Our integration group shows customers how a robot tracks weld seams, in trial shops and demonstration rooms.
We need a mobile robot: a six-axis collaborative arm with a seam-tracing torch, on a self-driving base.

1. Volume: 50 a year, built to order. Build cost aim: 45,000 euros.
2. The arm carries 5 kg at its flange, tool included. Flange to ISO 9409-1-50-4-M6, with an eight-pin M8 tool socket. The arm must also fit our fixed stands: four M8 and two 8 mm dowels on a 132 mm circle.
3. Seams lie on benches 800 mm high, up to 300 mm past the machine's side, on either side. The arm turns a full turn each way about its upright axis.
4. The torch traces without an arc: no current, gas or wire. A camera and a distance sensor find the seam. Staff teach paths by hand, so the machine must feel forces at the tool.
5. With the arm folded, everything stays within 1,200 x 800 mm in plan. Mass at most 170 kg.
6. It drives at 1 m/s, on slopes up to 1 degree and over 5 mm sills.
7. It must not tip with 5 kg on the stretched arm, in any direction, on that slope: static factor at least 1.2.
8. Visitors stand behind a line 5 m from the arm. Arm and base stop by themselves for anyone who comes too near, and there is an emergency stop.
9. Two hours of arm work per charge. It docks by itself on our 24 V stations, whose two contacts stand 78 mm above the floor, 48 mm apart.
10. Indoor use, with dust and splashes: arm to IP54.
11. Fuses, plugs and controllers in the base can be reached with the arm in place.
12. The builder has machining, sheet-metal, welding, paint and electronics shops, and regular suppliers of castings, forgings, extrusions, gears, springs, rubber, and moulded, formed and printed plastics.

## Design

**How high the shoulder must stand**

The bench sets the layout. With the tool flange facing straight down over a seam 800 high, the 330 of tool and 99.6 of wrist put the wrist 1 axis 1,229 above the floor. At 300 past a base 580 wide it is 590 from the arm's upright axis, and the wrist's offsets cut that to about 475. The links are 425 and 392.2 long, 817 together.

A long, low vehicle with everything on one level is the simplest idea. Its deck would put the shoulder at about 510, so wrist 1 is 719 up and 475 out: 862, out of reach. The 420 long arm controller would also stretch an 890 base to 1,310, past the 1,200 limit. So I stack. The base is 890 x 580 x 352, a cabinet on it holds the arm's battery and controller, and the arm's foot stands at 605. The shoulder comes to 767.5 and the distance to 663. I put the arm near one end, which leaves the cabinet's length for those two boxes; the battery goes in the far half as a counterweight.

**Grip against tipping**

Two driven wheels and four castors turn on the spot with two motors. Four omnidirectional wheels would move sideways too, but need four motors, and nothing in the brief pays for them. Fixed drive wheels between castors would hang in the air on a sill. Each wheel therefore rides on an 8 mm steel arm, 140 from its pivot, that drops 17 and rises 14.6. The spring, 16.7 N/mm pressed in by 30, gives 500 N at 48 from the pivot, which is 171 N at the tyre; with the drive's weight about 245 N.

More spring would grip better and tip sooner. In the worst case the castors swing inward and stand 197 from the middle. For 150 kg the righting moment is 1,472 N x 0.197 = 290 N m, less 103 from the far drive wheel, plus 6 from the near one: 193 N m. I estimate 121 for the stretched arm with 5 kg and 9 for the slope, so the factor is 1.48. If the shoulder's brake slips as well, 29 N m more, it is 1.21. Castors 25 further in would give 168 N m, so 1.29 and 1.06, and the second is too thin for estimated weights. The sum includes an 8 mm steel cabinet floor of 18 kg. Without it the moment falls to 158 and the factors to 1.22 and 0.99. Doubling it would bring the mass to 168 kg and lengthen every stop.

Braking forward unloads the tyres: 245 x 140 = N x 140 + 0.6N x 67.5 gives N = 190 N, so two tyres brake with 228 N, or 1.5 m/s2. The drives are set to 1.4. Speeding up 155 kg at that rate takes 7.3 N m a wheel and the slope 0.9, against 12 rated and 30 peak.

**Six joints from two sizes**

J1 to J3 share a large joint and J4 to J6 a small one, so each housing pattern serves three places. Each has a bought hollow strain wave unit, 100 to 1, with a crossed roller output bearing, and a frameless motor. Planetary gears usually have a solid sun pinion on the axis, where the wires have to pass.

- J2: 5 kg at 1,040 takes 51 N m, and I estimate 72 for the arm itself: 123. The motor gives 1.94 x 100 x 0.65 = 126 and the gear's mean rating is 140.
- J3: 30 from the load and about 20 from forearm and wrists, against the same 126.
- J1 lifts nothing. The tyres hold only 0.6 x 245 x 0.445 = 65 N m of twist, so its controller is limited to 40.
- J4: 5 kg at 223 is 10.9, with the wrists 12.3, against the gear's 14. J5 sees 9.8 from the load, and J6 only what lies off its axis.

The brake is a pin that drops into a toothed star. The star slips at 1.55 N m in a large joint, 155 at the output: above the 123 to be held, and below the gear's repeated peak of 204.

The links are 6061 tubes, 90 and 75 across with 3 mm walls, and have bonded and pinned collars. At the shoulder's 157 N m peak the upper tube's thinnest ring, 2.5 mm, sees about 11 MPa, and some 33 at its pin hole, against a fatigue strength of about 95.

For hand teaching, the tool flange hangs on a three-spoke 7075 flexure with six strain gauges. The torch, camera and laser sensor bolt to that flange.

**What fifty a year allows**

The cost aim settles the housings. A pressure die at, say, 40,000 euros would load the first fifty machines with 800 each. I have housings and elbow sand cast in A356 and bored where gear, motor and spigots seat. Caps, hose clamps and wire guides are sintered PA12, with no tooling. Large covers are vacuum formed ABS, which wants sloping walls and generous corners; the skirts are ABS bent hot. The chassis is laser-cut and bent S235, welded. The cabinet frame is sawn slotted profile behind 2 mm aluminium sheet, and the arm stands on a 15 mm aluminium plate over four posts. Flanges, hubs and collars are turned. Batteries, controllers, scanners, gearmotors and castors are bought.

**Wires that turn with the arm**

One power pair and one data pair run from board to board through the hollow joints. The camera's Ethernet cable can't join them: its 4 mm beside a 3.5 mm bundle won't pass the wrists' 6.6 mm guides. It runs outside, in a 30 mm hose on three clamps, with a loop 1,215 long behind the cabinet, and crosses the wrists in open loops.

**Building and opening it**

The chassis gets its drives, castors and electrics first, then deck and cabinet frame. The arm is built on the bench and lowered on to two dowels. Its 149 mm foot can't pass the cowl's 122 mm hole, so the cowl closes round it in halves. Each half of the base's upper shell slides off sideways after four screws, under the standing cabinet.

**Against the brief**

- Payload: not shown yet. J4 has 14 N m against 12.3, but J2 only 126 against 123, on estimated weights. Before release the arm must be weighed and J2's lasting torque measured; if that falls short, J2 needs a stronger motor.
- Flange, tool socket and stand pattern: met, with four M6 on 50 round a 31.5 recess, eight pins in M8, and four 8.5 holes and two 8.03 dowel holes on 132.
- Bench reach: met, 663 of 817; whether the hose's loop clears a bench on its own side is to be tested. Full turn each way: the hose is long enough by estimate; to be tested.
- Seam finding and hand teaching: sensors fitted; to be tested.
- Plan: met, about 1,080 x 680 of the 1,200 x 800, with the castors swung out and the hose's slack, which stands out behind and beside the base.
- Mass: the units add to 132 kg, and with the steel floor counted on top about 150, against 170 allowed. To be weighed.
- Speed: met; the drives make 1.1 m/s. Down the slope the tyres brake at only about 1.3 m/s2, so there the 850 protective field covers 1 m/s, not 1.1. The safety controller therefore caps the speed at 1 m/s, which still meets the brief. The tyres' grip of 0.6 is assumed, so the stopping distance down the slope is to be measured.
- Sills: driving forwards, the heavier pair of castors carries about 540 N, and a 5 mm step asks 540 x 0.426 = 230 N of push. Driving forwards presses the tyres down, to 345 N each, so they push with 414. In reverse it is missed from a standstill: the front castors carry only 190 N m / 0.6 m = 317 N of the castors' 982, and the rear ones, with 665, ask 283 N against 228. The base must therefore be set to cross sills forwards; to be tested.
- Tipping: 1.48 sideways and 1.46 over the rear, by calculation; to be tested. If the shoulder's brake slips as well, 1.21 is left sideways. For that the castors stand 235 from the middle, and their wheels swing 46 past the base's sides. Over the rear this gains nothing: base and cabinet give about 1,250 N x 0.27, less 142 from the drive wheels and 6 from the arm, whose axis stands behind the castors' wheels. That makes 190 N m, and 190 over 159 is 1.19. It is thin for estimated weights, so both ways must be tried by cutting the supply while the loaded, stretched arm sinks.
- Visitors: missed until barriers stand in the room. The fields suffice by calculation if the arm stops within the 0.8 s that is set; to be tested. The arm's field is 1,350 reach + 1,520 walking + 1,118 reaching over + 100 error, set to 4,100; the benches' legs stand inside it and must be masked out. The strips that the legs hide from the scanners must be worked out for each room and closed with a barrier, or someone could come up to the arm unseen. The stop button halts the motors, then drops the arm's contactor after 1 s.
- Charge: 25 Ah at 8.8 A is 2.8 h; to be tested. Dock contacts: met, 78 high and 48 apart; docking by itself: to be tested.
- IP54: bands, sliding rings and gaskets are there; to be tested.
- Access: met, through two 170 x 80 hand holes in each chassis wall; the fuse inside the battery comes out with it, at the rear, after six screws from underneath. For these the base must be jacked up, as only 50 is free below it.
- Cost: not costed, so the aim of 45,000 euros isn't shown; parts and hours must be priced before release. Sand castings, sintered parts, formed covers and shared joints serve it.

Two weak spots remain in the cabling. If the upper arm leans back more than about 55 degrees from its folded position, the hose bends too sharply, so programs must reach those places leaning forward, and the arm controller needs a limit on J2, which isn't set yet. Near the ends of the wrists' full turns the camera cable flexes on a radius of about 16 where 40 is usual. That stays open: its loops must be lengthened, or the wrists' turns limited, until it keeps to 40.

The model that follows doesn't have the barriers, which belong to your rooms. The arm must not run a program in a room until its barriers stand.

design.py (build123d, millimetres) builds the pieces and their assembly, and ends with product, the parts list, where each made piece names the folder of its shop programs. Its other words: bodies: what moves as one, the first standing still; joins: how the copies of a body hold; joints: a tree, each at 0 in the pose drawn; stops: copies that meet at the end of a range; couples: gears, screws, belts and cables; rolls: how it runs on the floor; springs: their two ends; order: each copy with the way it comes from, and how far; show: about six seconds of the product at work; along: threaded on before the wire is fixed; yearly: how many are made in a year; spec: the ratings, loads, sizes and flows of such a product; drives: what moves each axis; tools: tool points with their payload; harnesses: wires and cables with their ends, holds and runs, cut to length. Part 1 of 5:

FILE: design.py
"""Mobile manipulator: a six-axis 5 kg cobot with a seam-tracing torch, on a cabinet, on a differential-drive base."""
import math
from collections import defaultdict, namedtuple
from dataclasses import dataclass

from build123d import *


# ---------------------------------------------------------------- fits and threads
LEAD = 0.5  # lead-in chamfer
SLIP = 0.04  # play of a pilot or spigot, off the shaft
RELIEF = 0.3  # a spigot that seats on its shoulder ends this short of its socket's floor
BOND = 0.08  # play of a bonded seat, off the shaft
PITCH = {2: 0.4, 3: 0.5, 4: 0.7, 5: 0.8, 6: 1, 8: 1.25, 10: 1.5}
CLEAR = {2: 2.4, 3: 3.4, 4: 4.5, 5: 5.5, 6: 6.6, 8: 9, 10: 11}
SUNK = {3: 6.8, 4: 9, 5: 11.2, 6: 13.5, 8: 18}  # countersinks for ISO 10642
CLINCH_HOLE = {4: 5.4, 5: 6.4, 6: 8.7}
WASHER = {3: (3.2, 7, 0.5), 4: (4.3, 9, 0.8), 6: (6.4, 12, 1.6)}  # bore, diameter, thickness
# Every screw, standoff and plain nut that meets a metal thread is set with medium thread locker, which no join names

# ---------------------------------------------------------------- base; its front is at -x
BASE_L, BASE_W, BASE_H, BASE_R = 890, 580, 352, 70
SHELL_Z, SHELL_CREASE, SHELL_BEVEL, SHELL_T, SHELL_DRAFT = 211, 308, 42, 4, 4.5
SHELL_OPENING = (740, 430, 20)
# The shell parts along its middle. Each half is screwed on at the ends and slides out sideways from under the cabinet, which lays fuses, plugs and controllers open.
SHELL_BRACKET_Y, SHELL_BRACKET_W, SHELL_SCREW_ZS, SHELL_BRACKET_X = 90, 30, (245, 280), 376
GROUND_GAP = 50
SKIRT_Y, SKIRT_TOP, SKIRT_T, SKIRT_LEDGE, SKIRT_NOTCH = 286, 174, 4, 88, (35, 7)
SKIRT_ENDS, ARCH_X, ARCH_Z, ARCH_R, ARCH_LEAN = (-342, 372), 173, 145, 48, 22
SKIRT_SCREWS = [(x, -214) for x in (-220, 0, 220)]
BUMPER_Z = 132
# The light bands shut the gap between skirt and shell. The scanners look over each band's low front, and its crest stands behind their fields.
BAND_TOP, BAND_CREST, BAND_T, BAND_R, BAND_EDGE, BAND_DRAFT, TAPE = 200, 214, 2, 16, 6, 7, 0.1
SIDE_BAND_L, SIDE_BAND_W, SIDE_BAND_AT = 646, 80, (17, -239)
END_BAND_L, END_BAND_W, END_BAND_AT = 410, 56, (402, -45)
SCANNER_Z, SCANNER_AT = 200, (-375, -220)
SCAN_Z = (BAND_TOP + SHELL_Z) / 2  # the scanners' plane
HOOD_R, HOOD_GAP = 47, 4  # a scanner's optics hood, and the room that the skirt leaves round it
PLATE_Z, PLATE_T = 155, 5  # chassis plate
PLATE_TOP = PLATE_Z + PLATE_T
PLATE_L, PLATE_W, PLATE_R = 874, 564, 62
STEEL_T = 3  # tub, walls, bumpers and brackets
TUB_L, TUB_W = 790, 168
TUB_WAY_X, TUB_WAY, MOTOR_WAY = -319, (32, 120, 10), (80, 50, 15)  # cable ways through the chassis plate: length, width, corner
GROMMET_T, GROMMET_LIP = 1.5, 4
HAND_HOLE, HAND_HOLE_X = (62, 96, 15), 336  # over the isolator's terminals; the battery's leads rise here
WALL_L, WALL_Y, WALL_FLANGE, WALL_SCREWS = 480, 195, 34, (-200, 0, 200)
DECK_L, DECK_W, DECK_T = 780, 472, 8
DECK_TOP = BASE_H - SHELL_T
DECK_Z = DECK_TOP - DECK_T
DECK_POSTS, DECK_POST_D = [(x, y) for x in (-345, 345) for y in (-105, 105)], 25
DECK_WINDOW, DECK_WINDOW_XS = (150, 200, 30), (-175, 5)  # they lighten the deck where the cabinet's floor covers it
HATCH_AT, HATCH = (140, -135), (70, 90, 20)  # cable way to the cabinet
# The flat battery lies in the tub on four screws. With the isolator unscrewed, it slides out at the rear, under the bumper.
BATTERY, BATTERY_X, BATTERY_GRIP = (440, 154, 76), -75, (30, 90, 10)
BATTERY_SCREWS = [(BATTERY_X + x, y) for x in (-190, 190) for y in (-60, 60)]
DEPTH_CAMERA_Z, DEPTH_LENSES = 270, (-48, -18, 18, 48)

CASTOR_X, CASTOR_Y = 300, 235  # further in, the machine could tip when the shoulder's brake slips
CASTOR_D, CASTOR_W, CASTOR_TRAIL, CASTOR_HUB, CASTOR_AXLE, CASTOR_T = 125, 37, 38, 44, 10, 3
CASTOR_PLATE, CASTOR_HOLES, CASTOR_RACE, CASTOR_RACE_H = (100, 85), (80, 60), 64, 11
CASTOR_TURNS = {(-1, -1): 180, (1, -1): 180, (1, 1): 180, (-1, 1): 180}  # drawn trailing, as the base drives forward

WHEEL_X, TRACK, WHEEL_D, WHEEL_W, HUB_D, TYRE_GROOVE_D = -28, 445, 135, 40, 110, 121
AXLE_Z, AXLE_D, KEY_W, KEY_L = WHEEL_D / 2, 17, 5, 25
SWING_Y, SWING_T = 190, 8  # inner face and thickness of a wheel arm
DROOP, BUMP = 7, 6  # degrees: the wheel drops 17 and rises 14.6; a 20 mm sill under the castors asks 12.2
BUMP_PAD, BUMP_PAD_X = (40, 14, 5), 2
# The pivot lies as low as the ground clearance allows, so that braking takes little load off the wheel.
PIVOT_X, PIVOT_Z, PIVOT_D, PIVOT_TUBE, PIVOT_EYE, BUSH_D, BUSH_FLANGE = -168, AXLE_Z, 12, 25, 18, 14, 1
PIVOT_Y, PIVOT_SPAN, PIVOT_PLAY = 160, 82, 0.3  # middle of the pivot tube, room between its welded hangers, play at each end
PIVOT_L = PIVOT_SPAN - 2 * (BUSH_FLANGE + PIVOT_PLAY)
GEARBOX_W, GEARBOX_TOP, MOTOR_UP = 66, 126, 20
GEARBOX_SCREWS = [(x, z) for x in (-32, 32) for z in (-5, 44)]  # from the axle
PERCH_X, PERCH_Z, PERCH = -120, 80, 40
# Spring and weight put 245 N on each drive wheel, and 210 N at full droop.
SPRING_D, SPRING_WIRE, SPRING_FREE, SPRING_COILS = 28, 4, 97, 11
SPRING_L = PLATE_Z - PERCH_Z - SWING_T

# ---------------------------------------------------------------- cabinet
CAB_L, CAB_TOP, CAB_R, CAB_LEAN = 796, 618, 45, 3.5
CAB_W, CAB_T = 480, 2
LID_Z, LID_T, LID_EDGE, COVER_GAP = 594, 3, 16, 0.4
LID_FACE = CAB_TOP + 0.1  # a formed sheet stays thickest on top
PANEL_W, PANEL_LAP, PANEL_FOOT, PANEL_H, PANEL_SCREWS = 170, 22, 70, 236, (30, 120, 210)  # end panels
PANEL_FEET = [(CAB_L / 2 - PANEL_FOOT + 14, y) for y in (-60, 60)]
FLOOR_L, FLOOR_W, FLOOR_T = 720, 416, 8  # the cabinet's steel base plate, whose weight steadies the machine
FLOOR_TOP = DECK_TOP + FLOOR_T
PROFILE, POST_XS, POST_Y = 40, (-290, 205, 340), 155  # frame
POSTS = [(x, s * POST_Y) for x in POST_XS for s in (-1, 1)]
FLOOR_SCREWS = [(x, s * (POST_Y + 32)) for x in POST_XS for s in (-1, 1)]  # they tie each post's foot to the deck
ANGLE, ANGLE_T, BEARER_L, BEARER_XS, STIFFENER_L = 25, 2, 400, (-100, -5, 88, 120), 660  # angles under the lid and inside the sides
SIDE_SCREW_Z, STIFFENER_UP = 380, 14
ARM_X, FOOT_Z = 285, 605
ARM_PLATE_T, LID_BAR_T = 15, 5
RAIL_TOP = FOOT_Z - ARM_PLATE_T
POST_L = RAIL_TOP - PROFILE - FLOOR_TOP
COWL_H, COWL_EDGE, COWL_HOLE = 70, 18, 122
COWL_FOOT, COWL_HEAD = (128, 380, 260, 72), (188, 372, 190, 62)  # from x, to x, width, corner radius
COWL_SCREWS = [(ARM_X + x, y) for x in (-62, 45) for y in (-67, 67)]
LID_HOLE, LID_HOLE_R = (ARM_X - 4, 168, 168), 35  # under the cowl, it passes the arm's foot: x, length, width
LID_SEAM_X, COVER_SEAM = 105, 0.8  # the lid parts ahead of the cowl, and the cowl along its middle
REAR_LID_SCREWS = [(230, y) for y in (-104, 104)]
HANDLE_X, HANDLE_L, HANDLE_W, HANDLE_H, HANDLE_SCREWS = -226, 148, 96, 6, 132
HANDLE_RIM, BOW_W, BOW_T, BOW_RISE = 2.5, 16, 6, 13  # the bezel's height; the grip's section, and the rise of its middle
WELL_L, WELL_W, WELL_DEEP, WELL_DRAFT, WELL_EDGE = 102, 66, 19, 30, 6  # for the fingers, formed in the lid
STOP_X, BUTTON_HOLE, RESET_X, RESET_UP = -341, 22.3, 279, 31
HOSE_D, HOSE_Z, GLAND_HOLE, GLAND_DIP = 30, 494, 32.5, 10
ARM_ISOLATOR_UP, ARM_ISOLATOR_W, ARM_ISOLATOR_DEEP = 200, 48, 53  # on the rear panel
FAN, FAN_T, FAN_HOLES, FAN_UP = 80, 25, 71.5, 120
RAIL_X, RAIL_L = 272, 250  # EN 60715 rail 35 x 7.5
RAIL_SCREWS = [(RAIL_X, side * (RAIL_L / 2 - 10)) for side in (-1, 1)]

# ---------------------------------------------------------------- arm
SHOULDER_HEIGHT, UPPER_ARM, FOREARM, WRIST_OFFSET, WRIST_1_TO_2, WRIST_2_TO_FLANGE = 162.5, 425, 392.2, 133.3, 99.7, 99.6
FOREARM_OFFSET = 7
POSE = (-114, 174, -27, -64, -86, 180)  # turn of each joint on the one before
RATIO, EFFICIENCY = 100, 0.65
ARM_RANGE = 360
ARM_SPEED = 180  # lightly loaded, with the field weakened; at their rated torque the large joints make 144
SEAM, SEAM_SCREWS = 1, 12  # gap for the sliding ring; screws round a seam
CAP_TILT, CAP_T, GASKET_T, GASKET_GAP = 12, 2.5, 3, 2
POST_ANGLES, ENCODER_ANGLE, BRAKE_ANGLE = (60, 180, 300), 120, 240  # from the branch
CODE_RING_T, HEAD_T, MOUNT_T, BOARD_POST, BOARD_T, TUBE_BEARING_W, PIN_STROKE = 2, 4, 3, 10, 1.6, 4, 2
FRICTION_T, THRUST_T, STAR_PLAY = 1, 1.5, 0.3
FOOT_D, FOOT_T, FOOT_PCD = 149, 14, 132
UPPER_TUBE_D, FORE_TUBE_D, TUBE_WALL, TUBE_LAP = 90, 75, 3, 42
LAP_WALL, LAP_PLAY, PIN_HOLE, PIN_IN = 2.5, 0.12, 2.98, 35  # each end is bored true for its collar, and a cross pin clocks it
UPPER_FLARE, FORE_FLARE = 22, 8
ELBOW_L, ELBOW_EDGE, ELBOW_BRANCH, ELBOW_ROOT, ELBOW_WALL = 123, 20, 88, 90, 4.5
CLAMP_W, CLAMP_T, UPPER_CLAMPS, FORE_CLAMP, FORE_CLAMP_TURN = 20, 4, (113, 319), 315, -18
Clamp = namedtuple("Clamp", "tube_d bridge lean")  # bridge: from the tube to the hose; lean: of the hose's ring, which leads it out past the joint
UPPER_RINGS, FORE_RINGS = Clamp(UPPER_TUBE_D, 16, -24), Clamp(FORE_TUBE_D, 16, -20)
CLAMP_LUG, CLAMP_RIB, CLAMP_RIB_ANGLE = (12, 22, 3), (5, 8, 1), -115


@dataclass
class Joint:
    """One size of joint. Its z runs from the output seam to the cap, and its branch points along x. The inside is"""
    name: str
    d: float  # barrel
    wall: float
    length: float  # seam to the cap's top
    rim: float  # seam to the middle of the slanted rim
    cap_edge: float
    branch_d: float
    branch_z: float  # seam to the branch's axis
    branch_x: float  # axis to the next seam
    spigot_d: float
    spigot_h: float
    band_w: float  # of the seam band, whose seat must leave a wall round the gear
    m: int  # thread of the seam's and the gear's screws
    seam_screw: int  # length
    gear_size: int
    gear_d: float  # gear unit: flange
    gear_t: float
    gear_pcd: float
    gear_n: int
    body_d: float
    body_l: float
    seat: float
    out_d: float
    out_pcd: float
    shaft_d: float
    shaft_bore: float
    bearing_d: float  # input bearings
    in_d: float
    in_pcd: float
    stator_d: float
    stator_bore: float
    stack: float
    winding: float
    stator_rim: float
    rotor_bore: float
    rotor_z: float
    rotor_l: float  # its steel ring, on whose end the brake sits
    overhang: float  # of the magnets, at each end of the stack
    star_t: float
    wave: tuple  # the brake's wave washer, which the hub centres: bore, diameter, thickness, working height
    waves: int  # nested in one another
    pin_r: float  # brake pin from the axis
    code_d: float  # encoder rings
    tube_d: float  # cable tube
    tube_bore: float
    guide_bore: float
    tube_bearing_d: float
    post_r: float
    flat_r: float  # cable ways past plate and board
    cap_post: float
    gear_mean: float  # N m: the gear's largest average torque
    gear_peak: float  # its repeated peak
    peak: float  # the drive's current limit
    motor_torque: float  # without end
    motor_amps: float

    def __post_init__(self):
        # Rated torque is for lifting without end. The stretched arm with its 5 kg asks 123 N m of the shoulder, and 12.3 of wrist 1 with the load 100 beyond the flange.
        self.rated = round(min(self.gear_mean, self.motor_torque * RATIO * EFFICIENCY))
        self.amps = round(self.motor_amps * self.rated / (self.motor_torque * RATIO * EFFICIENCY), 1)
        self.branch_end = self.branch_x - SEAM
        self.band_seat = self.branch_d - 3
        self.screw_z = self.spigot_h / 2 - self.band_w - SEAM
        self.body_end = self.seat + self.body_l
        self.in_end = self.body_end + 6
        self.stack_z = self.rotor_z + self.overhang
        self.stack_top = self.stack_z + self.stack
        self.rotor_top = self.rotor_z + self.rotor_l
        self.deck = self.stack_top + 2
        self.wave_z = self.rotor_top + FRICTION_T
        self.star_z = self.wave_z + self.wave[3] + (self.waves - 1) * self.wave[2]
        self.hub_end = self.star_z + self.star_t + FRICTION_T
        self.motor_code_z = self.hub_end + THRUST_T
        self.mount_z = self.motor_code_z + CODE_RING_T + 0.5 + HEAD_T
        self.mount_top = self.mount_z + MOUNT_T
        self.code_z = self.mount_top + HEAD_T + 0.5
        self.tube_end = self.code_z + CODE_RING_T + 1
        self.board_z = self.mount_top + BOARD_POST
        self.board_top = self.board_z + BOARD_T
        self.board_r = self.d / 2 - self.wall - 1
        self.cap_seat = self.board_top + self.cap_post


LARGE = Joint("Large", d=120, wall=4, length=138, rim=112, cap_edge=11, branch_d=116, branch_z=63.4, branch_x=74.4, spigot_d=100, spigot_h=11, band_w=11, m=4, seam_screw=16,
              gear_size=25, gear_d=115, gear_t=9, gear_pcd=102, gear_n=12, body_d=90, body_l=27.5, seat=20, out_d=76, out_pcd=57, shaft_d=35, shaft_bore=29, bearing_d=47, in_d=42, in_pcd=35.5,
              stator_d=85, stator_bore=63, stack=18, winding=5.5, stator_rim=2.2, rotor_bore=51, rotor_z=52.5, rotor_l=21, overhang=1.5, star_t=1.5, wave=(52.3, 61.6, 0.7, 3.8), waves=2,
              pin_r=38, code_d=62, tube_d=25, tube_bore=21, guide_bore=11, tube_bearing_d=32, post_r=51, flat_r=44, cap_post=25, gear_mean=140, gear_peak=204, peak=157, motor_torque=1.94, motor_amps=12.7)
SMALL = Joint("Small", d=78, wall=3.5, length=110, rim=85.5, cap_edge=8, branch_d=75, branch_z=52, branch_x=WRIST_1_TO_2 - 52, spigot_d=64, spigot_h=9, band_w=8.5, m=3, seam_screw=10,
              gear_size=14, gear_d=74, gear_t=7, gear_pcd=64, gear_n=8, body_d=54, body_l=26, seat=18, out_d=45, out_pcd=34, shaft_d=18, shaft_bore=14, bearing_d=27, in_d=27, in_pcd=20.5,
              stator_d=50, stator_bore=35, stack=8, winding=4, stator_rim=1.6, rotor_bore=26, rotor_z=51.5, rotor_l=12, overhang=1, star_t=1, wave=(26.5, 31.4, 0.35, 2), waves=1,
              pin_r=24.3, code_d=35, tube_d=12, tube_bore=10, guide_bore=6.6, tube_bearing_d=18, post_r=31, flat_r=26, cap_post=10, gear_mean=14, gear_peak=36, peak=28, motor_torque=0.25, motor_amps=3.4)
ELBOW_Z = LARGE.branch_x + LARGE.branch_z - FOREARM_OFFSET  # upper arm's axis to the forearm's axis
WRIST_NECK = WRIST_OFFSET - FOREARM_OFFSET - WRIST_1_TO_2
UPPER_SPAN = UPPER_ARM - 2 * LARGE.branch_end
FORE_SPAN = FOREARM - ELBOW_BRANCH - SMALL.branch_end
# Sockets of a drive board: angle from the branch, distance from the axis, shift sideways
SOCKETS = {"Large": {"J1": (180, 30, 0), "J2": (0, 35, -13.5), "J3": (0, 35, 8.5), "J4": (120, 37, -7), "J5": (120, 37, 7), "J6": (240, 37, 0), "J7": (180, 33, -16)},
           "Small": {"J1": (180, 19, 0), "J2": (0, 20.5, -9.5), "J3": (0, 20.5, 7), "J4": (120, 21.5, -5.5), "J5": (120, 21.5, 5.5), "J6": (240, 21.5, 0)}}
HEAT_BRIDGE, HEAT_BRIDGE_AT = (26, 13, 8), (7, 39.5)  # under a large board's switches

# ---------------------------------------------------------------- tool; z runs from the last seam along the tool, x toward the camera
# The torch only traces seams: the machine carries no welder, bottle or spool, and no current, gas or wire is led to it.
FLANGE_Z = WRIST_2_TO_FLANGE - SMALL.branch_z
FLANGE_D, FLANGE_T, FLANGE_PCD, FLANGE_PILOT = 63, 10, 50, 31.5  # ISO 9409-1-50-4-M6
TOOL_HOUSING_END, TOOL_SOCKET_Z, TOOL_SOCKET_ANGLE = 41, 16, 90
# The force sensor: the tool flange hangs on the three spokes of a flexure, each with a half bridge on its back and one on its flank. Wrist 3's peak torque stresses them to 170 MPa.
FLEXURE_D, FLEXURE_Z, FLEXURE_T, FLEXURE_PCD, FLEXURE_LEDGE, FLEXURE_GAP = 64, 29, 7, 55, 3.5, 0.5
FLEXURE_RIM, FLEXURE_HUB, FLEXURE_PILOT, FLEXURE_HUB_PCD, FLEXURE_LUG, FLEXURE_PIN_HOLE = 48, 24, 23, 15, 7, 2.99
SPOKE_W, SPOKE_ROOT, SPOKE_ANGLES, GAUGE = 4.5, 1.7, (30, 150, 270), (8, 3.6, 0.6)
TOOL_ROOM_D, TOOL_BOARD_D, TOOL_BOARD_PCD, TOOL_BOARD_POST, GAUGE_WAY = 61, 59, 42, 6, 5
DISC_T, BRACKET_T = 8, 4  # without an arc the insulating disc only spaces the holder, and its screws are not sleeved
HOLDER_Z = FLANGE_Z + DISC_T + BRACKET_T
HOLDER_D, HOLDER_L, NOSE_D, NOSE_L = 72, 43, 26, 34
TORCH_Z = HOLDER_Z + HOLDER_L + NOSE_L
TORCH_D, TORCH_L, TORCH_RING, TORCH_CONE, SHANK_D, SHANK_L = 32, 58, 8, 36, 16, 28
SHANK_FLAT, FLAT_START = 1.5, 3  # the set screws bear on a flat, which clocks the torch
NECK_D, NECK_BORE, NECK_IN, NECK_BEND, NECK_R, NECK_FIRST, NECK_LAST = 12, 5, 14, 24, 40, 22, 84
NOZZLE_D, NOZZLE_L, NOZZLE_THREAD, NOZZLE_BORE = 15, 58, 32, 11  # the contact tip ends 2 inside the nozzle
NOZZLE_SEAT_D, NOZZLE_SEAT_L, NOZZLE_RELIEF_D, NOZZLE_RELIEF = 9, 3, 12.4, 4  # past its thread's relief, an inner shoulder tightens on the neck's end
SHELF_X, SHELF_L, BRACKET_W = 84, 28, 36
# The camera steps down toward its back. Each block: from x, to x, width, from z, to z
CAMERA_HEAD, CAMERA_BACK, CAMERA_INLET = (SHELF_X, 131, 40, 42, 78), (SHELF_X, 111, 34, 16, 44), (56, 92, 24, 14, 28)
CAMERA_RIBS, CAMERA_RIB_PITCH = 4, 6
CAMERA_PLUGS = {"camera net": (121, CAMERA_HEAD[3], 15, 28), "camera power": (70, CAMERA_INLET[3], 11, 12)}  # x, z, diameter and length
LENS_X, LENS_D, LENS_L, C_MOUNT = 98, 34, 26, (25.4, 0.794, 4)  # C-mount, 1 inch x 32: diameter, pitch, length
LAMP, LAMP_X = (12, 32, 3), 123
LASER, LASER_X = (34, 30, 20), 55
LASER_LENSES = [(63, y) for y in (-7, 7)]  # emitter and receiver: the beam passes clear of the nozzle and meets the work beside it

# ---------------------------------------------------------------- safety settings, which the two controllers and the relay are ordered with
# The braked tyres hold J1 to 65 N m. At a friction of 0.6 they brake the base at 1.48 m/s2.
BASE_SPEED, TOP_SPEED, BRAKING, REACTION = 1100, 1000, 1400, 0.15  # mm/s that the drives make, and that the safety controller allows; mm/s2; seconds for scanner, controller and drive
SCAN_ERROR, TOE_ROOM, WALKING, REACH_OVER, TORCH_REACH = 100, 150, 1600, 1200 - 0.4 * SCAN_Z, 1350  # ISO 13855
J1_LIMIT, STOP_TIME, STOP_DELAY = 40, 0.8, 1  # N m; the arm goes no faster than it can stop from in these seconds; the contactors drop after these
DRIVE_FIELDS = {min(speed, TOP_SPEED): 50 * math.ceil((speed * REACTION + speed ** 2 / (2 * BRAKING) + SCAN_ERROR + TOE_ROOM) / 50) for speed in (300, 700, BASE_SPEED)}  # ahead of the bumper; the longest is reckoned for BASE_SPEED on the level, and so covers TOP_SPEED down the slope
ARM_FIELD = 50 * math.ceil((TORCH_REACH + WALKING * (REACTION + STOP_TIME) + REACH_OVER + SCAN_ERROR) / 50)  # round J1, while the arm runs a program

UP = (Align.CENTER, Align.CENTER, Align.MIN)
DOWN = (Align.CENTER, Align.CENTER, Align.MAX)
FLIP = Rot(180, 0, 0)
HALF_TURNS = [Rot(0, 0, 0), Rot(0, 0, 180)]
ALONG_X = Rot(0, 90, 0)

# ================================================================ features
# Like holes, each entering along -z of its place. kind: drill, ream, tap, sunk (countersunk to head) or counter (counterbored to head, head_depth).
Holes = namedtuple("Holes", "places d depth kind head head_depth fine", defaults=("drill", 0, 0, 0))  # fine: the pitch of a fine thread


def drill(*sets):
    """Cuts sets of holes in the part that is being built."""
    for h in sets:
        with Locations(*h.places):
            Cylinder(h.d / 2, h.depth, align=DOWN, mode=Mode.SUBTRACT)
            if h.kind == "tap":
                pitch = h.fine or PITCH[h.d]
                Cylinder((h.d - pitch) / 2, h.depth + 3 * pitch, align=DOWN, mode=Mode.SUBTRACT)
            if h.kind == "sunk":
                with Locations((0, 0, LEAD)):
                    Cone(h.d / 4, h.head / 2 + LEAD, h.head / 2 + LEAD - h.d / 4, align=DOWN, mode=Mode.SUBTRACT)
            if h.head_depth:
                Cylinder(h.head / 2, h.head_depth, align=DOWN, mode=Mode.SUBTRACT)


def bolt_circle(pcd, count, z, start=0, face=Location()):
    return [Rot(0, 0, start + 360 * k / count) * Pos(pcd / 2, 0, z) * face for k in range(count)]


def seam_circle(d, z):
    """Places round a seam, facing outward."""
    return bolt_circle(d, SEAM_SCREWS, z, 180 / SEAM_SCREWS, ALONG_X)


def on_level(points, z, face=Location()):
    return [Pos(x, y, z) * face for x, y in points]


def half_section(profile):
    with BuildSketch(Plane.XZ) as sketch:
        Polygon(*profile, align=None)
    return sketch.sketch


def turned(profile, *holes):
    """A piece turned about z from (radius, z) corners, and then drilled."""
    with BuildPart() as piece:
        revolve(half_section(profile), Axis.Z)
        drill(*holes)
    return piece.part


def ring_profile(bore, d, z0, z1, edge=0.0):
    r, big = bore / 2, d / 2
    if not edge:
        return [(r, z0), (big, z0), (big, z1), (r, z1)]
    return [(r + edge, z0), (big - edge, z0), (big, z0 + edge), (big, z1 - edge), (big - edge, z1), (r + edge, z1), (r, z1 - edge), (r, z0 + edge)]


def bent_section(plane, corners, t, radius):
    """The section of a bent sheet whose middle runs through the corners; radius is the inner one."""
    with BuildSketch(plane) as sketch:
        with BuildLine():
            middle = FilletPolyline(*corners, radius=radius + t / 2, mode=Mode.PRIVATE)
            sides = [Wire(middle.edges()).offset_2d(t / 2, side=side, closed=False) for side in (Side.LEFT, Side.RIGHT)]
            add(sides)
            for end in (corners[0], corners[-1]):
                Line(*[tuple(side.vertices().sort_by_distance(end)[0]) for side in sides])
        make_face()
    return sketch.sketch


def creases(part):
    """The edges where two faces meet at an angle."""
    sides = defaultdict(list)
    for face in part.faces():
        for edge in face.edges():
            sides[edge].append(face.normal_at(edge @ 0.5))
    return [edge for edge, normals in sides.items() if normals[0].dot(normals[-1]) < 0.99]


def hood_body(rows, edge, wall=0.0):
    """A formed cover as one solid, through rows (z, from x, to x, width, corner radius); with a wall, the room inside it."""
    rows = [list(row) for row in rows]
    if wall:
        lines = [[(row[0], sign * row[k] * part) for row in rows] for k, sign, part in ((1, -1, 1), (2, 1, 1), (3, 1, 0.5), (4, 1, 1))]
        leans = [math.atan2(a[1] - b[1], b[0] - a[0]) for a, b in zip(lines[2], lines[2][1:])]
        levels = [rows[0][0] - wall, *(row[0] - wall * math.sin((a + b) / 2) / math.cos((a - b) / 2) for row, a, b in zip(rows[1:], leans, leans[1:])), rows[-1][0] - wall]

        def inside(line, k, z):
            (z0, u0), (z1, u1) = line[max(k - 1, 0)], line[max(k, 1)]
            slope = (u1 - u0) / (z1 - z0)
            return u0 + slope * (z - z0) - wall * math.hypot(1, slope)

        rows = [[z, *(f * inside(line, k, z) for f, line in zip((-1, 1, 2, 1), lines))] for k, z in enumerate(levels)]
    with BuildPart() as body:
        for z, x0, x1, width, corner in rows:
            with BuildSketch(Plane.XY.offset(z)):
                with Locations(((x0 + x1) / 2, 0)):
                    RectangleRounded(x1 - x0, width, corner)
        loft(ruled=True)
        fillet([e for e in body.edges() if e.bounding_box().size.Z < 0.01 and e.center().Z > rows[0][0] + 2], edge - wall)
    return body.part


# ================================================================ base: chassis
CASTOR_PLACES = [Pos(sx * CASTOR_X, sy * CASTOR_Y, PLATE_Z) for sx, sy in CASTOR_TURNS]
CASTOR_BOLTS = [(p.position.X + sx * CASTOR_HOLES[0] / 2, p.position.Y + sy * CASTOR_HOLES[1] / 2) for p in CASTOR_PLACES for sx in (-1, 1) for sy in (-1, 1)]
PERCH_Y = SWING_Y + SWING_T + PERCH / 2
GEARBOX_Y = SWING_Y - GEARBOX_W / 2
SCANNER_PLACES = [turn * Pos(*SCANNER_AT, SCANNER_Z) * Rot(0, 0, 45) for turn in HALF_TURNS]  # x points to the scanner's back
SCANNER_BACK, SCANNER_FOOT, SCANNER_SCREWS = 54, 44, [(y, z) for y in (-18, 18) for z in (45, 100)]
SCANNER_FEET = [Pos(SCANNER_BACK + x, y, PLATE_TOP - SCANNER_Z) for x in (19, 35) for y in (-20, 20)]
CAMERA_FEET = [(-352, y) for y in (-25, 25)]
TUB_SCREWS = [(TUB_L / 2 - 22, y) for y in (-25, 25)]

# Bought boxes that stand on two ears: size, place, and sockets on top as (x, y, plug).
Unit = namedtuple("Unit", "size place sockets")
BASE_UNITS = {
    "Power unit": Unit((140, 140, 60), Pos(215, 0, PLATE_TOP), {"in": (50, -22, "XT90"), "dock": (-55, -5, "XT90"), "drives": (-20, -55, "XT60"), "charger": (15, -55, "XT30"), "computer": (-55, 50, "Micro-Fit 2x1"),
                                                                 "safety": (-55, -35, "Micro-Fit 2x2"), "left band": (50, -55, "JST XH 3"), "right band": (20, 55, "JST XH 3"),
                                                                 "rear band": (55, 45, "JST XH 3"), "front band": (-20, 25, "JST XH 3"),
                                                                 "data": (-20, 55, "USB-B"), "base pack": (50, 15, "Micro-Fit 2x2"), "arm pack": (-15, -20, "Micro-Fit 2x2")}),
    "Motor controller": Unit((150, 76, 36), Pos(110, -122, PLATE_TOP), {"in": (60, 20, "XT60"), "left": (-60, -20, "MR60"), "right": (-60, 20, "MR60"), "left signals": (-25, -22, "Micro-Fit 2x4"),
                                                                        "right signals": (-25, 22, "Micro-Fit 2x4"), "data": (15, 20, "USB-B"), "stop": (10, -24, "Micro-Fit 2x2")}),
    "Safety controller": Unit((130, 70, 55), Pos(-160, -120, PLATE_TOP), {"in": (50, 20, "Micro-Fit 2x2"), "front": (-50, -10, "Micro-Fit 2x3"), "rear": (25, 0, "Micro-Fit 2x3"),
                                                                           "data": (-15, 15, "USB-B"), "cabinet": (50, -20, "Micro-Fit 2x2"), "arm": (-24, -20, "Micro-Fit 2x3"),
                                                                           "drives": (27, -24, "Micro-Fit 2x2"), "left speed": (3, -22, "Micro-Fit 2x3"), "right speed": (8, 22, "Micro-Fit 2x3")}),
    "Base computer": Unit((140, 76, 50), Pos(-158, 122, PLATE_TOP), {"in": (55, -20, "Micro-Fit 2x1"), "net": (50, 15, "RJ45"), "camera": (-55, -10, "USB-A"), "safety": (-17, -15, "USB-A"),
                                                                      "drives": (20, -15, "USB-A"), "power": (15, 18, "USB-A")}),
    "Router": Unit((100, 70, 28), Pos(100, 122, PLATE_TOP), {"computer": (-30, 15, "RJ45"), "cabinet": (25, -10, "RJ45")}),
}
# The battery stands forward, against the arm's reach, and balances the controller across the machine.
CABINET_UNITS = {
    "Arm battery": Unit((300, 140, 150), Pos(-150, -45, FLOOR_TOP), {"out": (130, 15, "XT60"), "charger": (130, -45, "XT30"), "data": (130, -15, "Micro-Fit 2x2")}),
    "Arm controller": Unit((420, 168, 125), Pos(-42, 124, FLOOR_TOP), {"in": (190, -65, "XT60"), "arm": (140, -65, "Mini-Fit 2x2"), "safety": (190, -35, "Micro-Fit 2x2"), "net": (190, -5, "RJ45"),
                                                                     "logic": (160, -25, "Micro-Fit 2x1"), "interlock": (105, -65, "Micro-Fit 2x3")}),
    "Vision computer": Unit((170, 72, 60), Pos(116, -20, FLOOR_TOP), {"in": (70, 20, "Micro-Fit 2x1"), "net": (35, 15, "RJ45"), "camera": (60, -15, "RJ45")}),
}
# Modules on the rail: width, place along the rail, and sockets.
RAIL_UNITS = {name: Unit((84, width, 70), Pos(RAIL_X, y, FLOOR_TOP), sockets) for name, width, y, sockets in (
    ("Circuit breaker", 36, -82, {"in": (-32, 0, "ferrule"), "out": (32, 0, "ferrule"), "control": (12, 0, "ferrule")}),
    ("Contactor", 45, -41, {"in": (32, 8, "ferrule"), "out": (-32, 0, "ferrule"), "coil": (-10, 0, "ferrule"), "mirror": (10, -10, "ferrule")}),
    ("Safety relay", 45, 5, {"stop": (-32, -10, "pluggable 3.81 4"), "arm": (-32, 11, "pluggable 3.81 4"), "coil": (-10, 10, "pluggable 3.81 2"), "base": (-12, -10, "pluggable 3.81 4"),
                             "reset": (10, -10, "pluggable 3.81 2"), "feedback": (10, 11, "pluggable 3.81 2"), "in": (32, 0, "pluggable 3.81 2")}),
    ("Converter", 40, 48, {"in": (12, -10, "ferrule"), "relay": (32, -10, "ferrule"), "switch": (32, 10, "ferrule"),
                           "vision": (-12, -10, "ferrule"), "controller": (-12, 10, "ferrule"), "fan": (-32, 0, "ferrule")}),
    ("Network switch", 30, 84, {"in": (32, 5, "pluggable 3.81 2"), "arm": (-30, 0, "RJ45"), "vision": (-10, 0, "RJ45"), "base": (10, 0, "RJ45")}))}
EAR, EAR_T = 14, 3


def unit_screws(unit):
    return [unit.place * Pos(side * (unit.size[0] + EAR) / 2, 0, 0) for side in (-1, 1)]


CHASSIS_THREADS = [
    Holes([s * f for s in SCANNER_PLACES for f in SCANNER_FEET], 4, PLATE_T + 2, "tap"),
    Holes([p for unit in BASE_UNITS.values() for p in unit_screws(unit)]
          + on_level(CAMERA_FEET, PLATE_TOP) + [t * p for t in HALF_TURNS for p in on_level(SKIRT_SCREWS, PLATE_TOP)], 5, PLATE_T + 2, "tap")]


def make_chassis_plate():
    with BuildPart() as plate:
        with BuildSketch(Plane.XY.offset(PLATE_Z)):
            RectangleRounded(PLATE_L, PLATE_W, PLATE_R)
            with Locations((HAND_HOLE_X, 0)):
                RectangleRounded(*HAND_HOLE, mode=Mode.SUBTRACT)
            with Locations((TUB_WAY_X, 0)):
                RectangleRounded(*TUB_WAY, mode=Mode.SUBTRACT)
            with Locations((WHEEL_X, -GEARBOX_Y), (WHEEL_X, GEARBOX_Y)):  # the gearmotors' leads rise here
                RectangleRounded(*MOTOR_WAY, mode=Mode.SUBTRACT)
            with Locations(*CASTOR_BOLTS, (PERCH_X, -PERCH_Y), (PERCH_X, PERCH_Y)):
                Circle(CLEAR[8] / 2, mode=Mode.SUBTRACT)
            with Locations(*DECK_POSTS):
                Circle(CLEAR[10] / 2, mode=Mode.SUBTRACT)
        extrude(amount=PLATE_T)
        drill(*CHASSIS_THREADS)
    return plate.part


def make_grommet(length, width, corner, t):
    """A rubber channel round the edge of a cable way in a plate of thickness t."""
    with BuildPart() as grommet:
        for z, grow, height, mode in ((-GROMMET_T, GROMMET_LIP, GROMMET_T, Mode.ADD), (0, 0, t, Mode.ADD), (t, GROMMET_LIP, GROMMET_T, Mode.ADD), (-GROMMET_T, -GROMMET_T, t + 2 * GROMMET_T, Mode.SUBTRACT)):
            with BuildSketch(Plane.XY.offset(z)):
                RectangleRounded(length + 2 * grow, width + 2 * grow, corner + grow)
            extrude(amount=height, mode=mode)
    return grommet.part


def make_tub():
    y, z = (TUB_W - STEEL_T) / 2, GROUND_GAP + STEEL_T / 2
    with BuildPart() as tub:
        extrude(bent_section(Plane.YZ, [(-y, PLATE_Z), (-y, z), (y, z), (y, PLATE_Z)], STEEL_T, STEEL_T), TUB_L / 2, both=True)
        drill(Holes([t * p for t in HALF_TURNS for p in on_level(TUB_SCREWS, GROUND_GAP, FLIP)] + on_level(BATTERY_SCREWS, GROUND_GAP, FLIP), CLEAR[5], STEEL_T))
    return tub.part


WALL_SCREW_Y = WALL_Y - WALL_FLANGE + 12
WALL_NUTS = on_level([(x, -WALL_SCREW_Y) for x in WALL_SCREWS], DECK_Z - STEEL_T, FLIP)


def make_chassis_wall():
    y, z = STEEL_T / 2 - WALL_Y, DECK_Z - STEEL_T / 2
    with BuildPart() as wall:
        extrude(bent_section(Plane.YZ, [(y, PLATE_TOP), (y, z), (WALL_FLANGE - WALL_Y, z)], STEEL_T, STEEL_T), WALL_L / 2, both=True)
        with BuildSketch(Plane.XZ.offset(WALL_Y)):  # hand holes
            with Locations((-115, 270), (115, 270)):
                RectangleRounded(170, 80, 20)
        extrude(amount=-STEEL_T, mode=Mode.SUBTRACT)
        drill(Holes(WALL_NUTS, CLINCH_HOLE[6], STEEL_T))
    return wall.part


def make_bumper():
    x, y = (PLATE_L + STEEL_T) / 2, (PLATE_W + STEEL_T) / 2
    with BuildPart() as bumper:
        extrude(bent_section(Plane.XY.offset(BUMPER_Z), [(SKIRT_ENDS[0] - 1, -y), (-x, -y), (-x, y), (-SKIRT_ENDS[1] - 1, y)], STEEL_T, PLATE_R), SKIRT_TOP - BUMPER_Z, dir=(0, 0, 1))
    return bumper.part


PIVOT_BORE = [Holes([Pos(0, 0, SWING_T)], PIVOT_D, SWING_T + 2, "ream")]
PIVOT_THREAD = [Holes([Pos(0, 0, SWING_T)], 10, SWING_T + 3, "tap")]


def hanger(holes):
    with BuildPart() as lug:
        with BuildSketch():
            Circle(PIVOT_EYE)
            Rectangle(2 * PIVOT_EYE, PLATE_Z - PIVOT_Z, align=(Align.CENTER, Align.MIN))
        extrude(amount=SWING_T)
        drill(*holes)
    return lug.part


def make_outer_hanger():
    return hanger(PIVOT_BORE)


def make_inner_hanger():
    return hanger(PIVOT_THREAD)


DECK_POST_L = DECK_Z - PLATE_TOP
DECK_POST_THREADS = [Holes([Pos(0, 0, DECK_POST_L), FLIP], 10, 24, "tap")]


def make_deck_post():
    with BuildPart() as post:
        Cylinder(DECK_POST_D / 2, DECK_POST_L, align=UP)
        drill(*DECK_POST_THREADS)
    return post.part


SHELL_BRACKETS = [half * Pos(0, side * SHELL_BRACKET_Y, 0) for half in HALF_TURNS for side in (-1, 1)]
SHELL_BRACKET_FEET = [(SHELL_BRACKET_X, y) for y in (-7, 7)]
DECK_HOLES = [Holes(on_level([(x, s * WALL_SCREW_Y) for x in WALL_SCREWS for s in (-1, 1)], DECK_TOP), CLEAR[6], DECK_T + 2, "sunk", SUNK[6]),
              Holes([b * p for b in SHELL_BRACKETS for p in on_level(SHELL_BRACKET_FEET, DECK_TOP)], 5, DECK_T + 2, "tap"),
              Holes(on_level(FLOOR_SCREWS, DECK_TOP), 6, DECK_T + 2, "tap")]


def hatched_plate(length, width, corner, z, t, hatch_rim, frame_hole, holes):
    """The deck or the cabinet's floor: both have the cable hatch, and holes over the deck posts and under the frame posts."""
    with BuildPart() as plate:
        with BuildSketch(Plane.XY.offset(z)):
            RectangleRounded(length, width, corner)
            with Locations(HATCH_AT):
                RectangleRounded(HATCH[0] + 2 * hatch_rim, HATCH[1] + 2 * hatch_rim, HATCH[2] + hatch_rim, mode=Mode.SUBTRACT)
            with Locations(*DECK_POSTS):
                Circle(CLEAR[10] / 2, mode=Mode.SUBTRACT)
            with Locations(*POSTS):
                Circle(frame_hole / 2, mode=Mode.SUBTRACT)
        extrude(amount=t)
        drill(*holes)
    return plate.part


def make_deck():
    with BuildPart() as deck:
        add(hatched_plate(DECK_L, DECK_W, 35, DECK_Z, DECK_T, GROMMET_LIP + 1, 15, DECK_HOLES))
        with BuildSketch(Plane.XY.offset(DECK_Z)):
            with Locations(*[(x, 0) for x in DECK_WINDOW_XS]):
                RectangleRounded(*DECK_WINDOW)
        extrude(amount=DECK_T, mode=Mode.SUBTRACT)
    return deck.part


def make_scanner_bracket():
    x, z = SCANNER_BACK + STEEL_T / 2, PLATE_TOP - SCANNER_Z + STEEL_T / 2
    with BuildPart() as bracket:
        extrude(bent_section(Plane.XZ, [(x, 112), (x, z), (SCANNER_BACK + SCANNER_FOOT, z)], STEEL_T, STEEL_T), 28, both=True)
        drill(Holes([Pos(SCANNER_BACK + STEEL_T, y, z) * ALONG_X for y, z in SCANNER_SCREWS], CLEAR[5], STEEL_T), Holes([f * Pos(0, 0, STEEL_T) for f in SCANNER_FEET], CLEAR[4], STEEL_T))
    return bracket.part


CAMERA_STAND_X = -370
CAMERA_STAND_SCREWS = [Pos(CAMERA_STAND_X + STEEL_T, y, DEPTH_CAMERA_Z) * ALONG_X for y in (-25, 25)]


def make_camera_stand():
    x, z = CAMERA_STAND_X + STEEL_T / 2, PLATE_TOP + STEEL_T / 2
    with BuildPart() as stand:
        extrude(bent_section(Plane.XZ, [(x, DEPTH_CAMERA_Z + 15), (x, z), (CAMERA_STAND_X + 30, z)], STEEL_T, STEEL_T), 36, both=True)
        drill(Holes(CAMERA_STAND_SCREWS + on_level(CAMERA_FEET, PLATE_TOP + STEEL_T), CLEAR[5], STEEL_T))
    return stand.part


# ================================================================ base: drives. A wheel arm lies in its own xy, with the axle at the origin
PIVOT_AT = (PIVOT_X - WHEEL_X, PIVOT_Z - AXLE_Z)
WHEEL_ARM_HOLES = [Holes(on_level(GEARBOX_SCREWS, SWING_T) + on_level(GEARBOX_SCREWS, 0, FLIP), CLEAR[6], SWING_T + 2, "sunk", SUNK[6])]  # sunk on both faces, to fit either side
HORN_X = 30  # the horn meets its rubber pad at the top of the travel


def make_wheel_arm():
    nose, swing = PIVOT_AT[0] - 21, math.radians(BUMP)
    horn = (PLATE_Z - BUMP_PAD[2] - PIVOT_Z - 10 - (HORN_X - PIVOT_AT[0]) * math.sin(swing)) / math.cos(swing)
    with BuildPart() as arm:
        with BuildSketch() as outline:
            Polygon((nose, -21), (50, -21), (50, 58), (-48, 58), (nose, 19), align=None)
            fillet(outline.vertices(), 12)
            SlotCenterPoint((HORN_X, horn - 15), (HORN_X, horn), 20)
            Circle(AXLE_D / 2 + 4, mode=Mode.SUBTRACT)
            with Locations(PIVOT_AT):
                Circle(PIVOT_TUBE / 2 + 0.1, mode=Mode.SUBTRACT)
        extrude(amount=SWING_T)
        drill(*WHEEL_ARM_HOLES)
    return arm.part


def make_spring_perch():
    with BuildPart() as perch:
        with BuildSketch():
            RectangleRounded(PERCH, PERCH, 2)
            SlotOverall(14, CLEAR[8], mode=Mode.SUBTRACT)
        extrude(amount=SWING_T)
    return perch.part


def make_bump_pad():
    with BuildPart() as pad:
        Box(*BUMP_PAD, align=UP)
    return pad.part


PIVOT_TUBE_PROFILE = ring_profile(BUSH_D, PIVOT_TUBE, -PIVOT_L / 2, PIVOT_L / 2, LEAD)


def make_pivot_tube():
    return turned(PIVOT_TUBE_PROFILE)


def make_pivot_bush():
    r = BUSH_D / 2 + 0.025  # sold oversize for its H7 bore
    return turned([(PIVOT_D / 2, BUSH_FLANGE - 12), (r, BUSH_FLANGE - 12), (r, 0), (10, 0), (10, BUSH_FLANGE), (PIVOT_D / 2, BUSH_FLANGE)])


PIVOT_SHOULDER = PIVOT_SPAN + SWING_T


def make_pivot_screw():
    r = (PIVOT_D - SLIP) / 2
    return socket_head([(0, -PIVOT_SHOULDER - 16), (5, -PIVOT_SHOULDER - 16), (5, -PIVOT_SHOULDER), (r, -PIVOT_SHOULDER), (r, 0), (9, 0), (9, 9), (0, 9)], 6, 9, 5)


def make_wheel_spring():
    return turned(ring_profile(SPRING_D - 2 * SPRING_WIRE, SPRING_D, 0, SPRING_L))


HUB_IN = TRACK / 2 - WHEEL_W / 2 - SWING_Y  # gearbox face to the hub
HUB_L = WHEEL_W - 10
GEARBOX_THREADS, AXLE_THREAD = Holes(on_level(GEARBOX_SCREWS, 0), 6, 16), Holes([Pos(0, 0, HUB_L - 1)], 6, 16)


def make_left_gearmotor():
    """The axle points along z from the gearbox's face; y is up."""
    with BuildPart() as motor:
        with BuildSketch():
            with Locations((0, -20)):
                RectangleRounded(90, GEARBOX_TOP - AXLE_Z + 20, 10, align=(Align.CENTER, Align.MIN))
        extrude(amount=-GEARBOX_W)
        with Locations(Pos(45, MOTOR_UP, -GEARBOX_W / 2) * ALONG_X):  # motor, then brake and encoder
            Cylinder(31.5, 105, align=UP)
            Cylinder(28, 142, align=UP)
        drill(GEARBOX_THREADS, Holes([Location()], AXLE_D + 6.1, GEARBOX_W - 10))
    return motor.part


def make_gearmotor_shaft():
    with BuildPart() as shaft:
        Cylinder(AXLE_D / 2 + 3, HUB_IN + GEARBOX_W - 10.2, align=DOWN)
        Cylinder((AXLE_D - SLIP) / 2, HUB_L - 1, align=UP)
        with Locations((AXLE_D / 2 - 0.5, 0, 2)):
            Box(KEY_W, KEY_W, KEY_L, align=UP, mode=Mode.SUBTRACT)
        drill(AXLE_THREAD)
    return shaft.part


def make_right_gearmotor():
    return mirror(make_left_gearmotor(), Plane.XY)


def make_wheel_key():
    with BuildPart() as key:
        Box(KEY_W, KEY_W, KEY_L, align=UP)
    return key.part


WHEEL_HUB_PROFILE = [(AXLE_D / 2 + LEAD, 0), (HUB_D / 2 - 1, 0), (HUB_D / 2, 1), (HUB_D / 2, WHEEL_W - 1), (HUB_D / 2 - 1, WHEEL_W), (HUB_D / 2 - 7, WHEEL_W),
                     (HUB_D / 2 - 10, HUB_L), (AXLE_D / 2 + LEAD, HUB_L), (AXLE_D / 2, HUB_L - LEAD), (AXLE_D / 2, LEAD)]
KEYWAY_TOP = AXLE_D / 2 + 2.3  # DIN 6885


def make_wheel_hub():
    with BuildPart() as hub:
        revolve(half_section(WHEEL_HUB_PROFILE), Axis.Z)
        Box(KEYWAY_TOP, KEY_W, HUB_L, align=(Align.MIN, Align.CENTER, Align.MIN), mode=Mode.SUBTRACT)
    return hub.part


def make_tyre():
    with BuildPart() as tyre:
        Cylinder(WHEEL_D / 2, WHEEL_W, align=UP)
        fillet(tyre.edges().filter_by(GeomType.CIRCLE), 4)
        with Locations((0, 0, 0), (0, 0, WHEEL_W)):  # a groove in each side wall
            Torus(TYRE_GROOVE_D / 2, 1.2, mode=Mode.SUBTRACT)
        Cylinder(HUB_D / 2, WHEEL_W, align=UP, mode=Mode.SUBTRACT)
    return tyre.part


CASTOR_AXLE_AT = Pos(-CASTOR_TRAIL, 0, CASTOR_D / 2 - PLATE_Z) * Rot(90, 0, 0)


def make_castor_plate():
    crown = 2 * CASTOR_T + CASTOR_RACE_H + 0.2
    with BuildPart() as plate:
        with BuildSketch():
            RectangleRounded(*CASTOR_PLATE, 7.5)
            with GridLocations(*CASTOR_HOLES, 2, 2):
                Circle(CLEAR[8] / 2, mode=Mode.SUBTRACT)
        extrude(amount=-CASTOR_T)
        revolve(half_section([(0, -CASTOR_T), (23, -CASTOR_T), (29.5, -8.3), (6, -8.3), (6, -crown), (9, -crown), (6, -crown - 3), (0, -crown - 3)]), Axis.Z)  # ball race and king pin
    return plate.part

def make_castor_fork():
    top, axle = -CASTOR_T - CASTOR_RACE_H, CASTOR_D / 2 - PLATE_Z
    with BuildPart() as fork:
        with BuildSketch(Plane.XZ) as side:
            Polygon((CASTOR_RACE / 2, top), (-CASTOR_RACE / 2, top), (-CASTOR_TRAIL - 16, axle - 14), (-CASTOR_TRAIL + 10, axle - 14), (CASTOR_RACE / 2, top - 20), align=None)
            fillet(side.vertices().group_by(Axis.Y)[0], 12)
        extrude(amount=CASTOR_HUB / 2 + CASTOR_T, both=True)
        y = (CASTOR_HUB + CASTOR_T) / 2
        extrude(bent_section(Plane.YZ, [(-y, -PLATE_Z), (-y, top - CASTOR_T / 2), (y, top - CASTOR_T / 2), (y, -PLATE_Z)], CASTOR_T, 4.5), CASTOR_D, both=True, mode=Mode.INTERSECT)
        with Locations((0, 0, top)):
            Cone(CASTOR_RACE / 2, 29.5, 5.5, align=UP)
            Cylinder(6.1, 3 * CASTOR_RACE_H, mode=Mode.SUBTRACT)
        with Locations(CASTOR_AXLE_AT):
            Cylinder(CASTOR_AXLE / 2, CASTOR_HUB + 2 * CASTOR_T + 16)
        for side in (-1, 1):  # bolt head and nut
            with BuildSketch(Plane((-CASTOR_TRAIL, side * (CASTOR_HUB / 2 + CASTOR_T), axle), (1, 0, 0), (0, side, 0))):
                RegularPolygon(8, 6, major_radius=False)
            extrude(amount=6.5)
    return fork.part


def make_castor_wheel():
    with BuildPart() as wheel:
        Cylinder(CASTOR_D / 2, CASTOR_W)
        fillet(wheel.edges().filter_by(GeomType.CIRCLE), 13)
        with Locations((0, 0, -CASTOR_W / 2), (0, 0, CASTOR_W / 2)):
            Cylinder(0.36 * CASTOR_D, 6, mode=Mode.SUBTRACT)
        Cylinder(11, CASTOR_HUB - 0.4)
        Cylinder(CASTOR_AXLE / 2 + 0.1, CASTOR_HUB, mode=Mode.SUBTRACT)
    return wheel.part


# ================================================================ base: covers
def centred_row(z, length, width, corner, inset=0):
    return (z, inset - length / 2, length / 2 - inset, width - 2 * inset, corner - inset)


SHELL_ROWS = [centred_row(z, BASE_L, BASE_W, BASE_R, inset) for z, inset in ((SHELL_Z, 0), (SHELL_CREASE, SHELL_DRAFT), (BASE_H, SHELL_BEVEL))]
SHELL_EDGE = 9
SHELL_END = Pos(BASE_L / 2, 0, SHELL_Z) * Rot(0, -math.degrees(math.atan(SHELL_DRAFT / (SHELL_CREASE - SHELL_Z))), 0)  # x points out of the end wall, z runs up it
SHELL_SCREWS = [SHELL_END * Pos(0, 0, z - SHELL_Z) * ALONG_X for z in SHELL_SCREW_ZS]
SHELL_NUTS = [p * Pos(0, 0, -SHELL_T - STEEL_T) * FLIP for p in SHELL_SCREWS]
SHELL_SCREW_HOLES = Holes([b * p for b in SHELL_BRACKETS for p in SHELL_SCREWS], 6, SHELL_T + 2)
SHELL_LENS_HOLES = Holes([Pos(-BASE_L / 2, y, DEPTH_CAMERA_Z) * Rot(0, -90, 0) for y in DEPTH_LENSES], 20, 12)


def shell_holes(side):
    return [h._replace(places=[p for p in h.places if side * p.position.Y > 0]) for h in (SHELL_SCREW_HOLES, SHELL_LENS_HOLES)]


def shell_half(side):
    with BuildPart() as shell:
        add(hood_body(SHELL_ROWS, SHELL_EDGE))
        add(hood_body(SHELL_ROWS, SHELL_EDGE, SHELL_T), mode=Mode.SUBTRACT)
        with BuildSketch(Plane.XY.offset(BASE_H)):
            RectangleRounded(*SHELL_OPENING)
        extrude(amount=-2 * SHELL_T, mode=Mode.SUBTRACT)
        drill(*shell_holes(side))
        split(bisect_by=Plane((0, side * COVER_SEAM / 2, 0), z_dir=(0, side, 0)))
    return shell.part


def make_upper_shell():
    return shell_half(-1)


def make_right_upper_shell():
    return shell_half(1)


def make_shell_bracket():
    """It hangs from the deck's end, above the scanners' plane, and lies against the shell's end wall."""
    z = DECK_Z - STEEL_T / 2
    knee, toe = [(SHELL_END * Pos(-SHELL_T - STEEL_T / 2, 0, up - SHELL_Z)).position for up in (SHELL_SCREW_ZS[1] + 17, SHELL_SCREW_ZS[0] - 12)]
    with BuildPart() as bracket:
        extrude(bent_section(Plane.XZ, [(SHELL_BRACKET_X - 14, z), (DECK_L / 2 + 6, z), (knee.X, knee.Z), (toe.X, toe.Z)], STEEL_T, STEEL_T), SHELL_BRACKET_W / 2, both=True)
        drill(Holes(on_level(SHELL_BRACKET_FEET, DECK_Z), CLEAR[5], STEEL_T), Holes(SHELL_NUTS, CLINCH_HOLE[5], STEEL_T))
    return bracket.part


def make_side_skirt():
    y, z, (front, rear) = SKIRT_T / 2 - SKIRT_Y, SKIRT_TOP - SKIRT_T / 2, SKIRT_ENDS
    with BuildPart() as skirt:
        extrude(bent_section(Plane.YZ.offset(front), [(y, GROUND_GAP), (y, z), (SKIRT_LEDGE - SKIRT_Y, z)], SKIRT_T, SKIRT_T), rear - front, dir=(1, 0, 0))
        with BuildSketch(Plane.XZ) as face:  # it hangs low between the two castor arches
            knee = ARCH_X + ARCH_LEAN
            Polygon((front, SKIRT_TOP), (front, ARCH_Z), (-knee, ARCH_Z), (-ARCH_X, GROUND_GAP), (ARCH_X, GROUND_GAP), (knee, ARCH_Z), (rear, ARCH_Z), (rear, SKIRT_TOP), align=None)
            fillet([v for v in face.vertices() if abs(abs(v.X) - knee) < 1], ARCH_R)
            fillet(face.vertices().group_by(Axis.Y)[0], 8)
        extrude(amount=BASE_W, mode=Mode.INTERSECT)
        with Locations((*SCANNER_AT, SKIRT_TOP)):
            Cylinder(HOOD_R + HOOD_GAP, SKIRT_T, align=DOWN, mode=Mode.SUBTRACT)
        with Locations((front, SKIRT_LEDGE - SKIRT_Y, SKIRT_TOP)):  # round the scanner's bracket
            Box(*SKIRT_NOTCH, SKIRT_T, align=(Align.MIN, Align.MAX, Align.MAX), mode=Mode.SUBTRACT)
        drill(Holes(on_level(SKIRT_SCREWS, SKIRT_TOP), 6, SKIRT_T))
    return skirt.part


# seat: the level that it stands on; step: where the crest rises, with x toward the crest; strip: length of its LED strip
Band = namedtuple("Band", "length width seat step strip")
SIDE_BAND = Band(SIDE_BAND_L, SIDE_BAND_W, SKIRT_TOP, Pos(0, SIDE_BAND_W / 2 - 25, 0) * Rot(0, 0, 90), 560)
END_BAND = Band(END_BAND_L, END_BAND_W, PLATE_TOP, Pos(50 - END_BAND_L / 2, 0, 0) * Rot(0, 0, 180), 330)
STRIP_LEAD, BAND_LEAD_UP, BAND_HOLLOW = 25, 5, 3  # from a strip's end to its lead; the lead's height; radius at the crest's foot
BAND_KEY_HOLES = Holes([Pos(x - SIDE_BAND_AT[0], y - SIDE_BAND_AT[1], BAND_CREST - SKIRT_TOP) for x, y in SKIRT_SCREWS], 5, 4)  # over the skirt's screws


def band_lead_hole(b):
    return Holes([Pos(b.strip / 2 - STRIP_LEAD, b.width / 2, BAND_LEAD_UP) * Rot(-90, 0, 0)], 6, 8)


def band_body(b, wall=0.0):
    """A light band as one solid; with a wall, the room inside it."""
    lean = math.radians(BAND_DRAFT)
    inset, low, high = wall / math.cos(lean) - wall * math.tan(lean), BAND_TOP - b.seat - wall, BAND_CREST - b.seat
    with BuildPart() as body:
        with BuildSketch(Plane.XY.offset(-wall)):
            RectangleRounded(b.length - 2 * inset, b.width - 2 * inset, BAND_R - inset)
        extrude(amount=high, taper=BAND_DRAFT)
        with BuildSketch(Plane(b.step * Pos(inset, 0, low) * Rot(90, 0, 0))) as front:
            Polygon((-b.length, 0), (0, 0), (high * math.tan(lean), high), (-b.length, high), align=None)
            fillet(front.vertices().sort_by_distance((0, 0, 0))[0], BAND_HOLLOW + wall)
        extrude(amount=b.length, both=True, mode=Mode.SUBTRACT)
        fillet([e for e in creases(body.part) if e.center().Z > 1], BAND_EDGE - wall)
    return body.part


def light_band(b, *holes):
    with BuildPart() as band:
        add(band_body(b))
        add(band_body(b, BAND_T), mode=Mode.SUBTRACT)
        drill(band_lead_hole(b), *holes)
    return band.part


def make_side_light_band():
    return light_band(SIDE_BAND, BAND_KEY_HOLES)


def make_end_light_band():
    return light_band(END_BAND)


def make_led_strip(length):
    with BuildPart() as strip:
        Box(length, 12, 8, align=UP)
    return strip.part


# ================================================================ bought electrics
SOCKET_H = 3


def make_unit(unit):
    """A case on two ears, with cooling ribs along its sides and its sockets on top."""
    length, width, height = unit.size
    with BuildPart() as case:
        Box(length, width, height, align=UP)
        chamfer(case.edges().filter_by(Axis.Z), 3)
        with Locations(*[(0, side * width / 2, height * k / 5) for side in (-1, 1) for k in range(1, 5)]):
            Box(length - 20, 4, 3, mode=Mode.SUBTRACT)
        Box(length + 2 * EAR, width / 2, EAR_T, align=UP)
        drill(Holes([Pos(side * (length + EAR) / 2, 0, EAR_T) for side in (-1, 1)], CLEAR[5], EAR_T))
        with Locations(*[(x, y, height) for x, y, _ in unit.sockets.values()]):
            Box(15, 20, SOCKET_H, align=UP)
    return case.part


def make_rail_unit(unit):
    """A module whose foot clips round the lips of a 35 mm rail."""
    length, width, height = unit.size
    with BuildPart() as case:
        with Locations((0, 0, 4)):
            Box(length, width, height - 4, align=UP)
            Box(32, width, 3.5, align=UP, mode=Mode.SUBTRACT)
        with Locations((0, 0, 6.5)):
            Box(35, width, 1, align=UP, mode=Mode.SUBTRACT)
        with Locations(*[(x, y, height) for x, y, _ in unit.sockets.values()]):
            Box(14, 17, SOCKET_H, align=UP)
    return case.part


MOUNT_H = 4.5
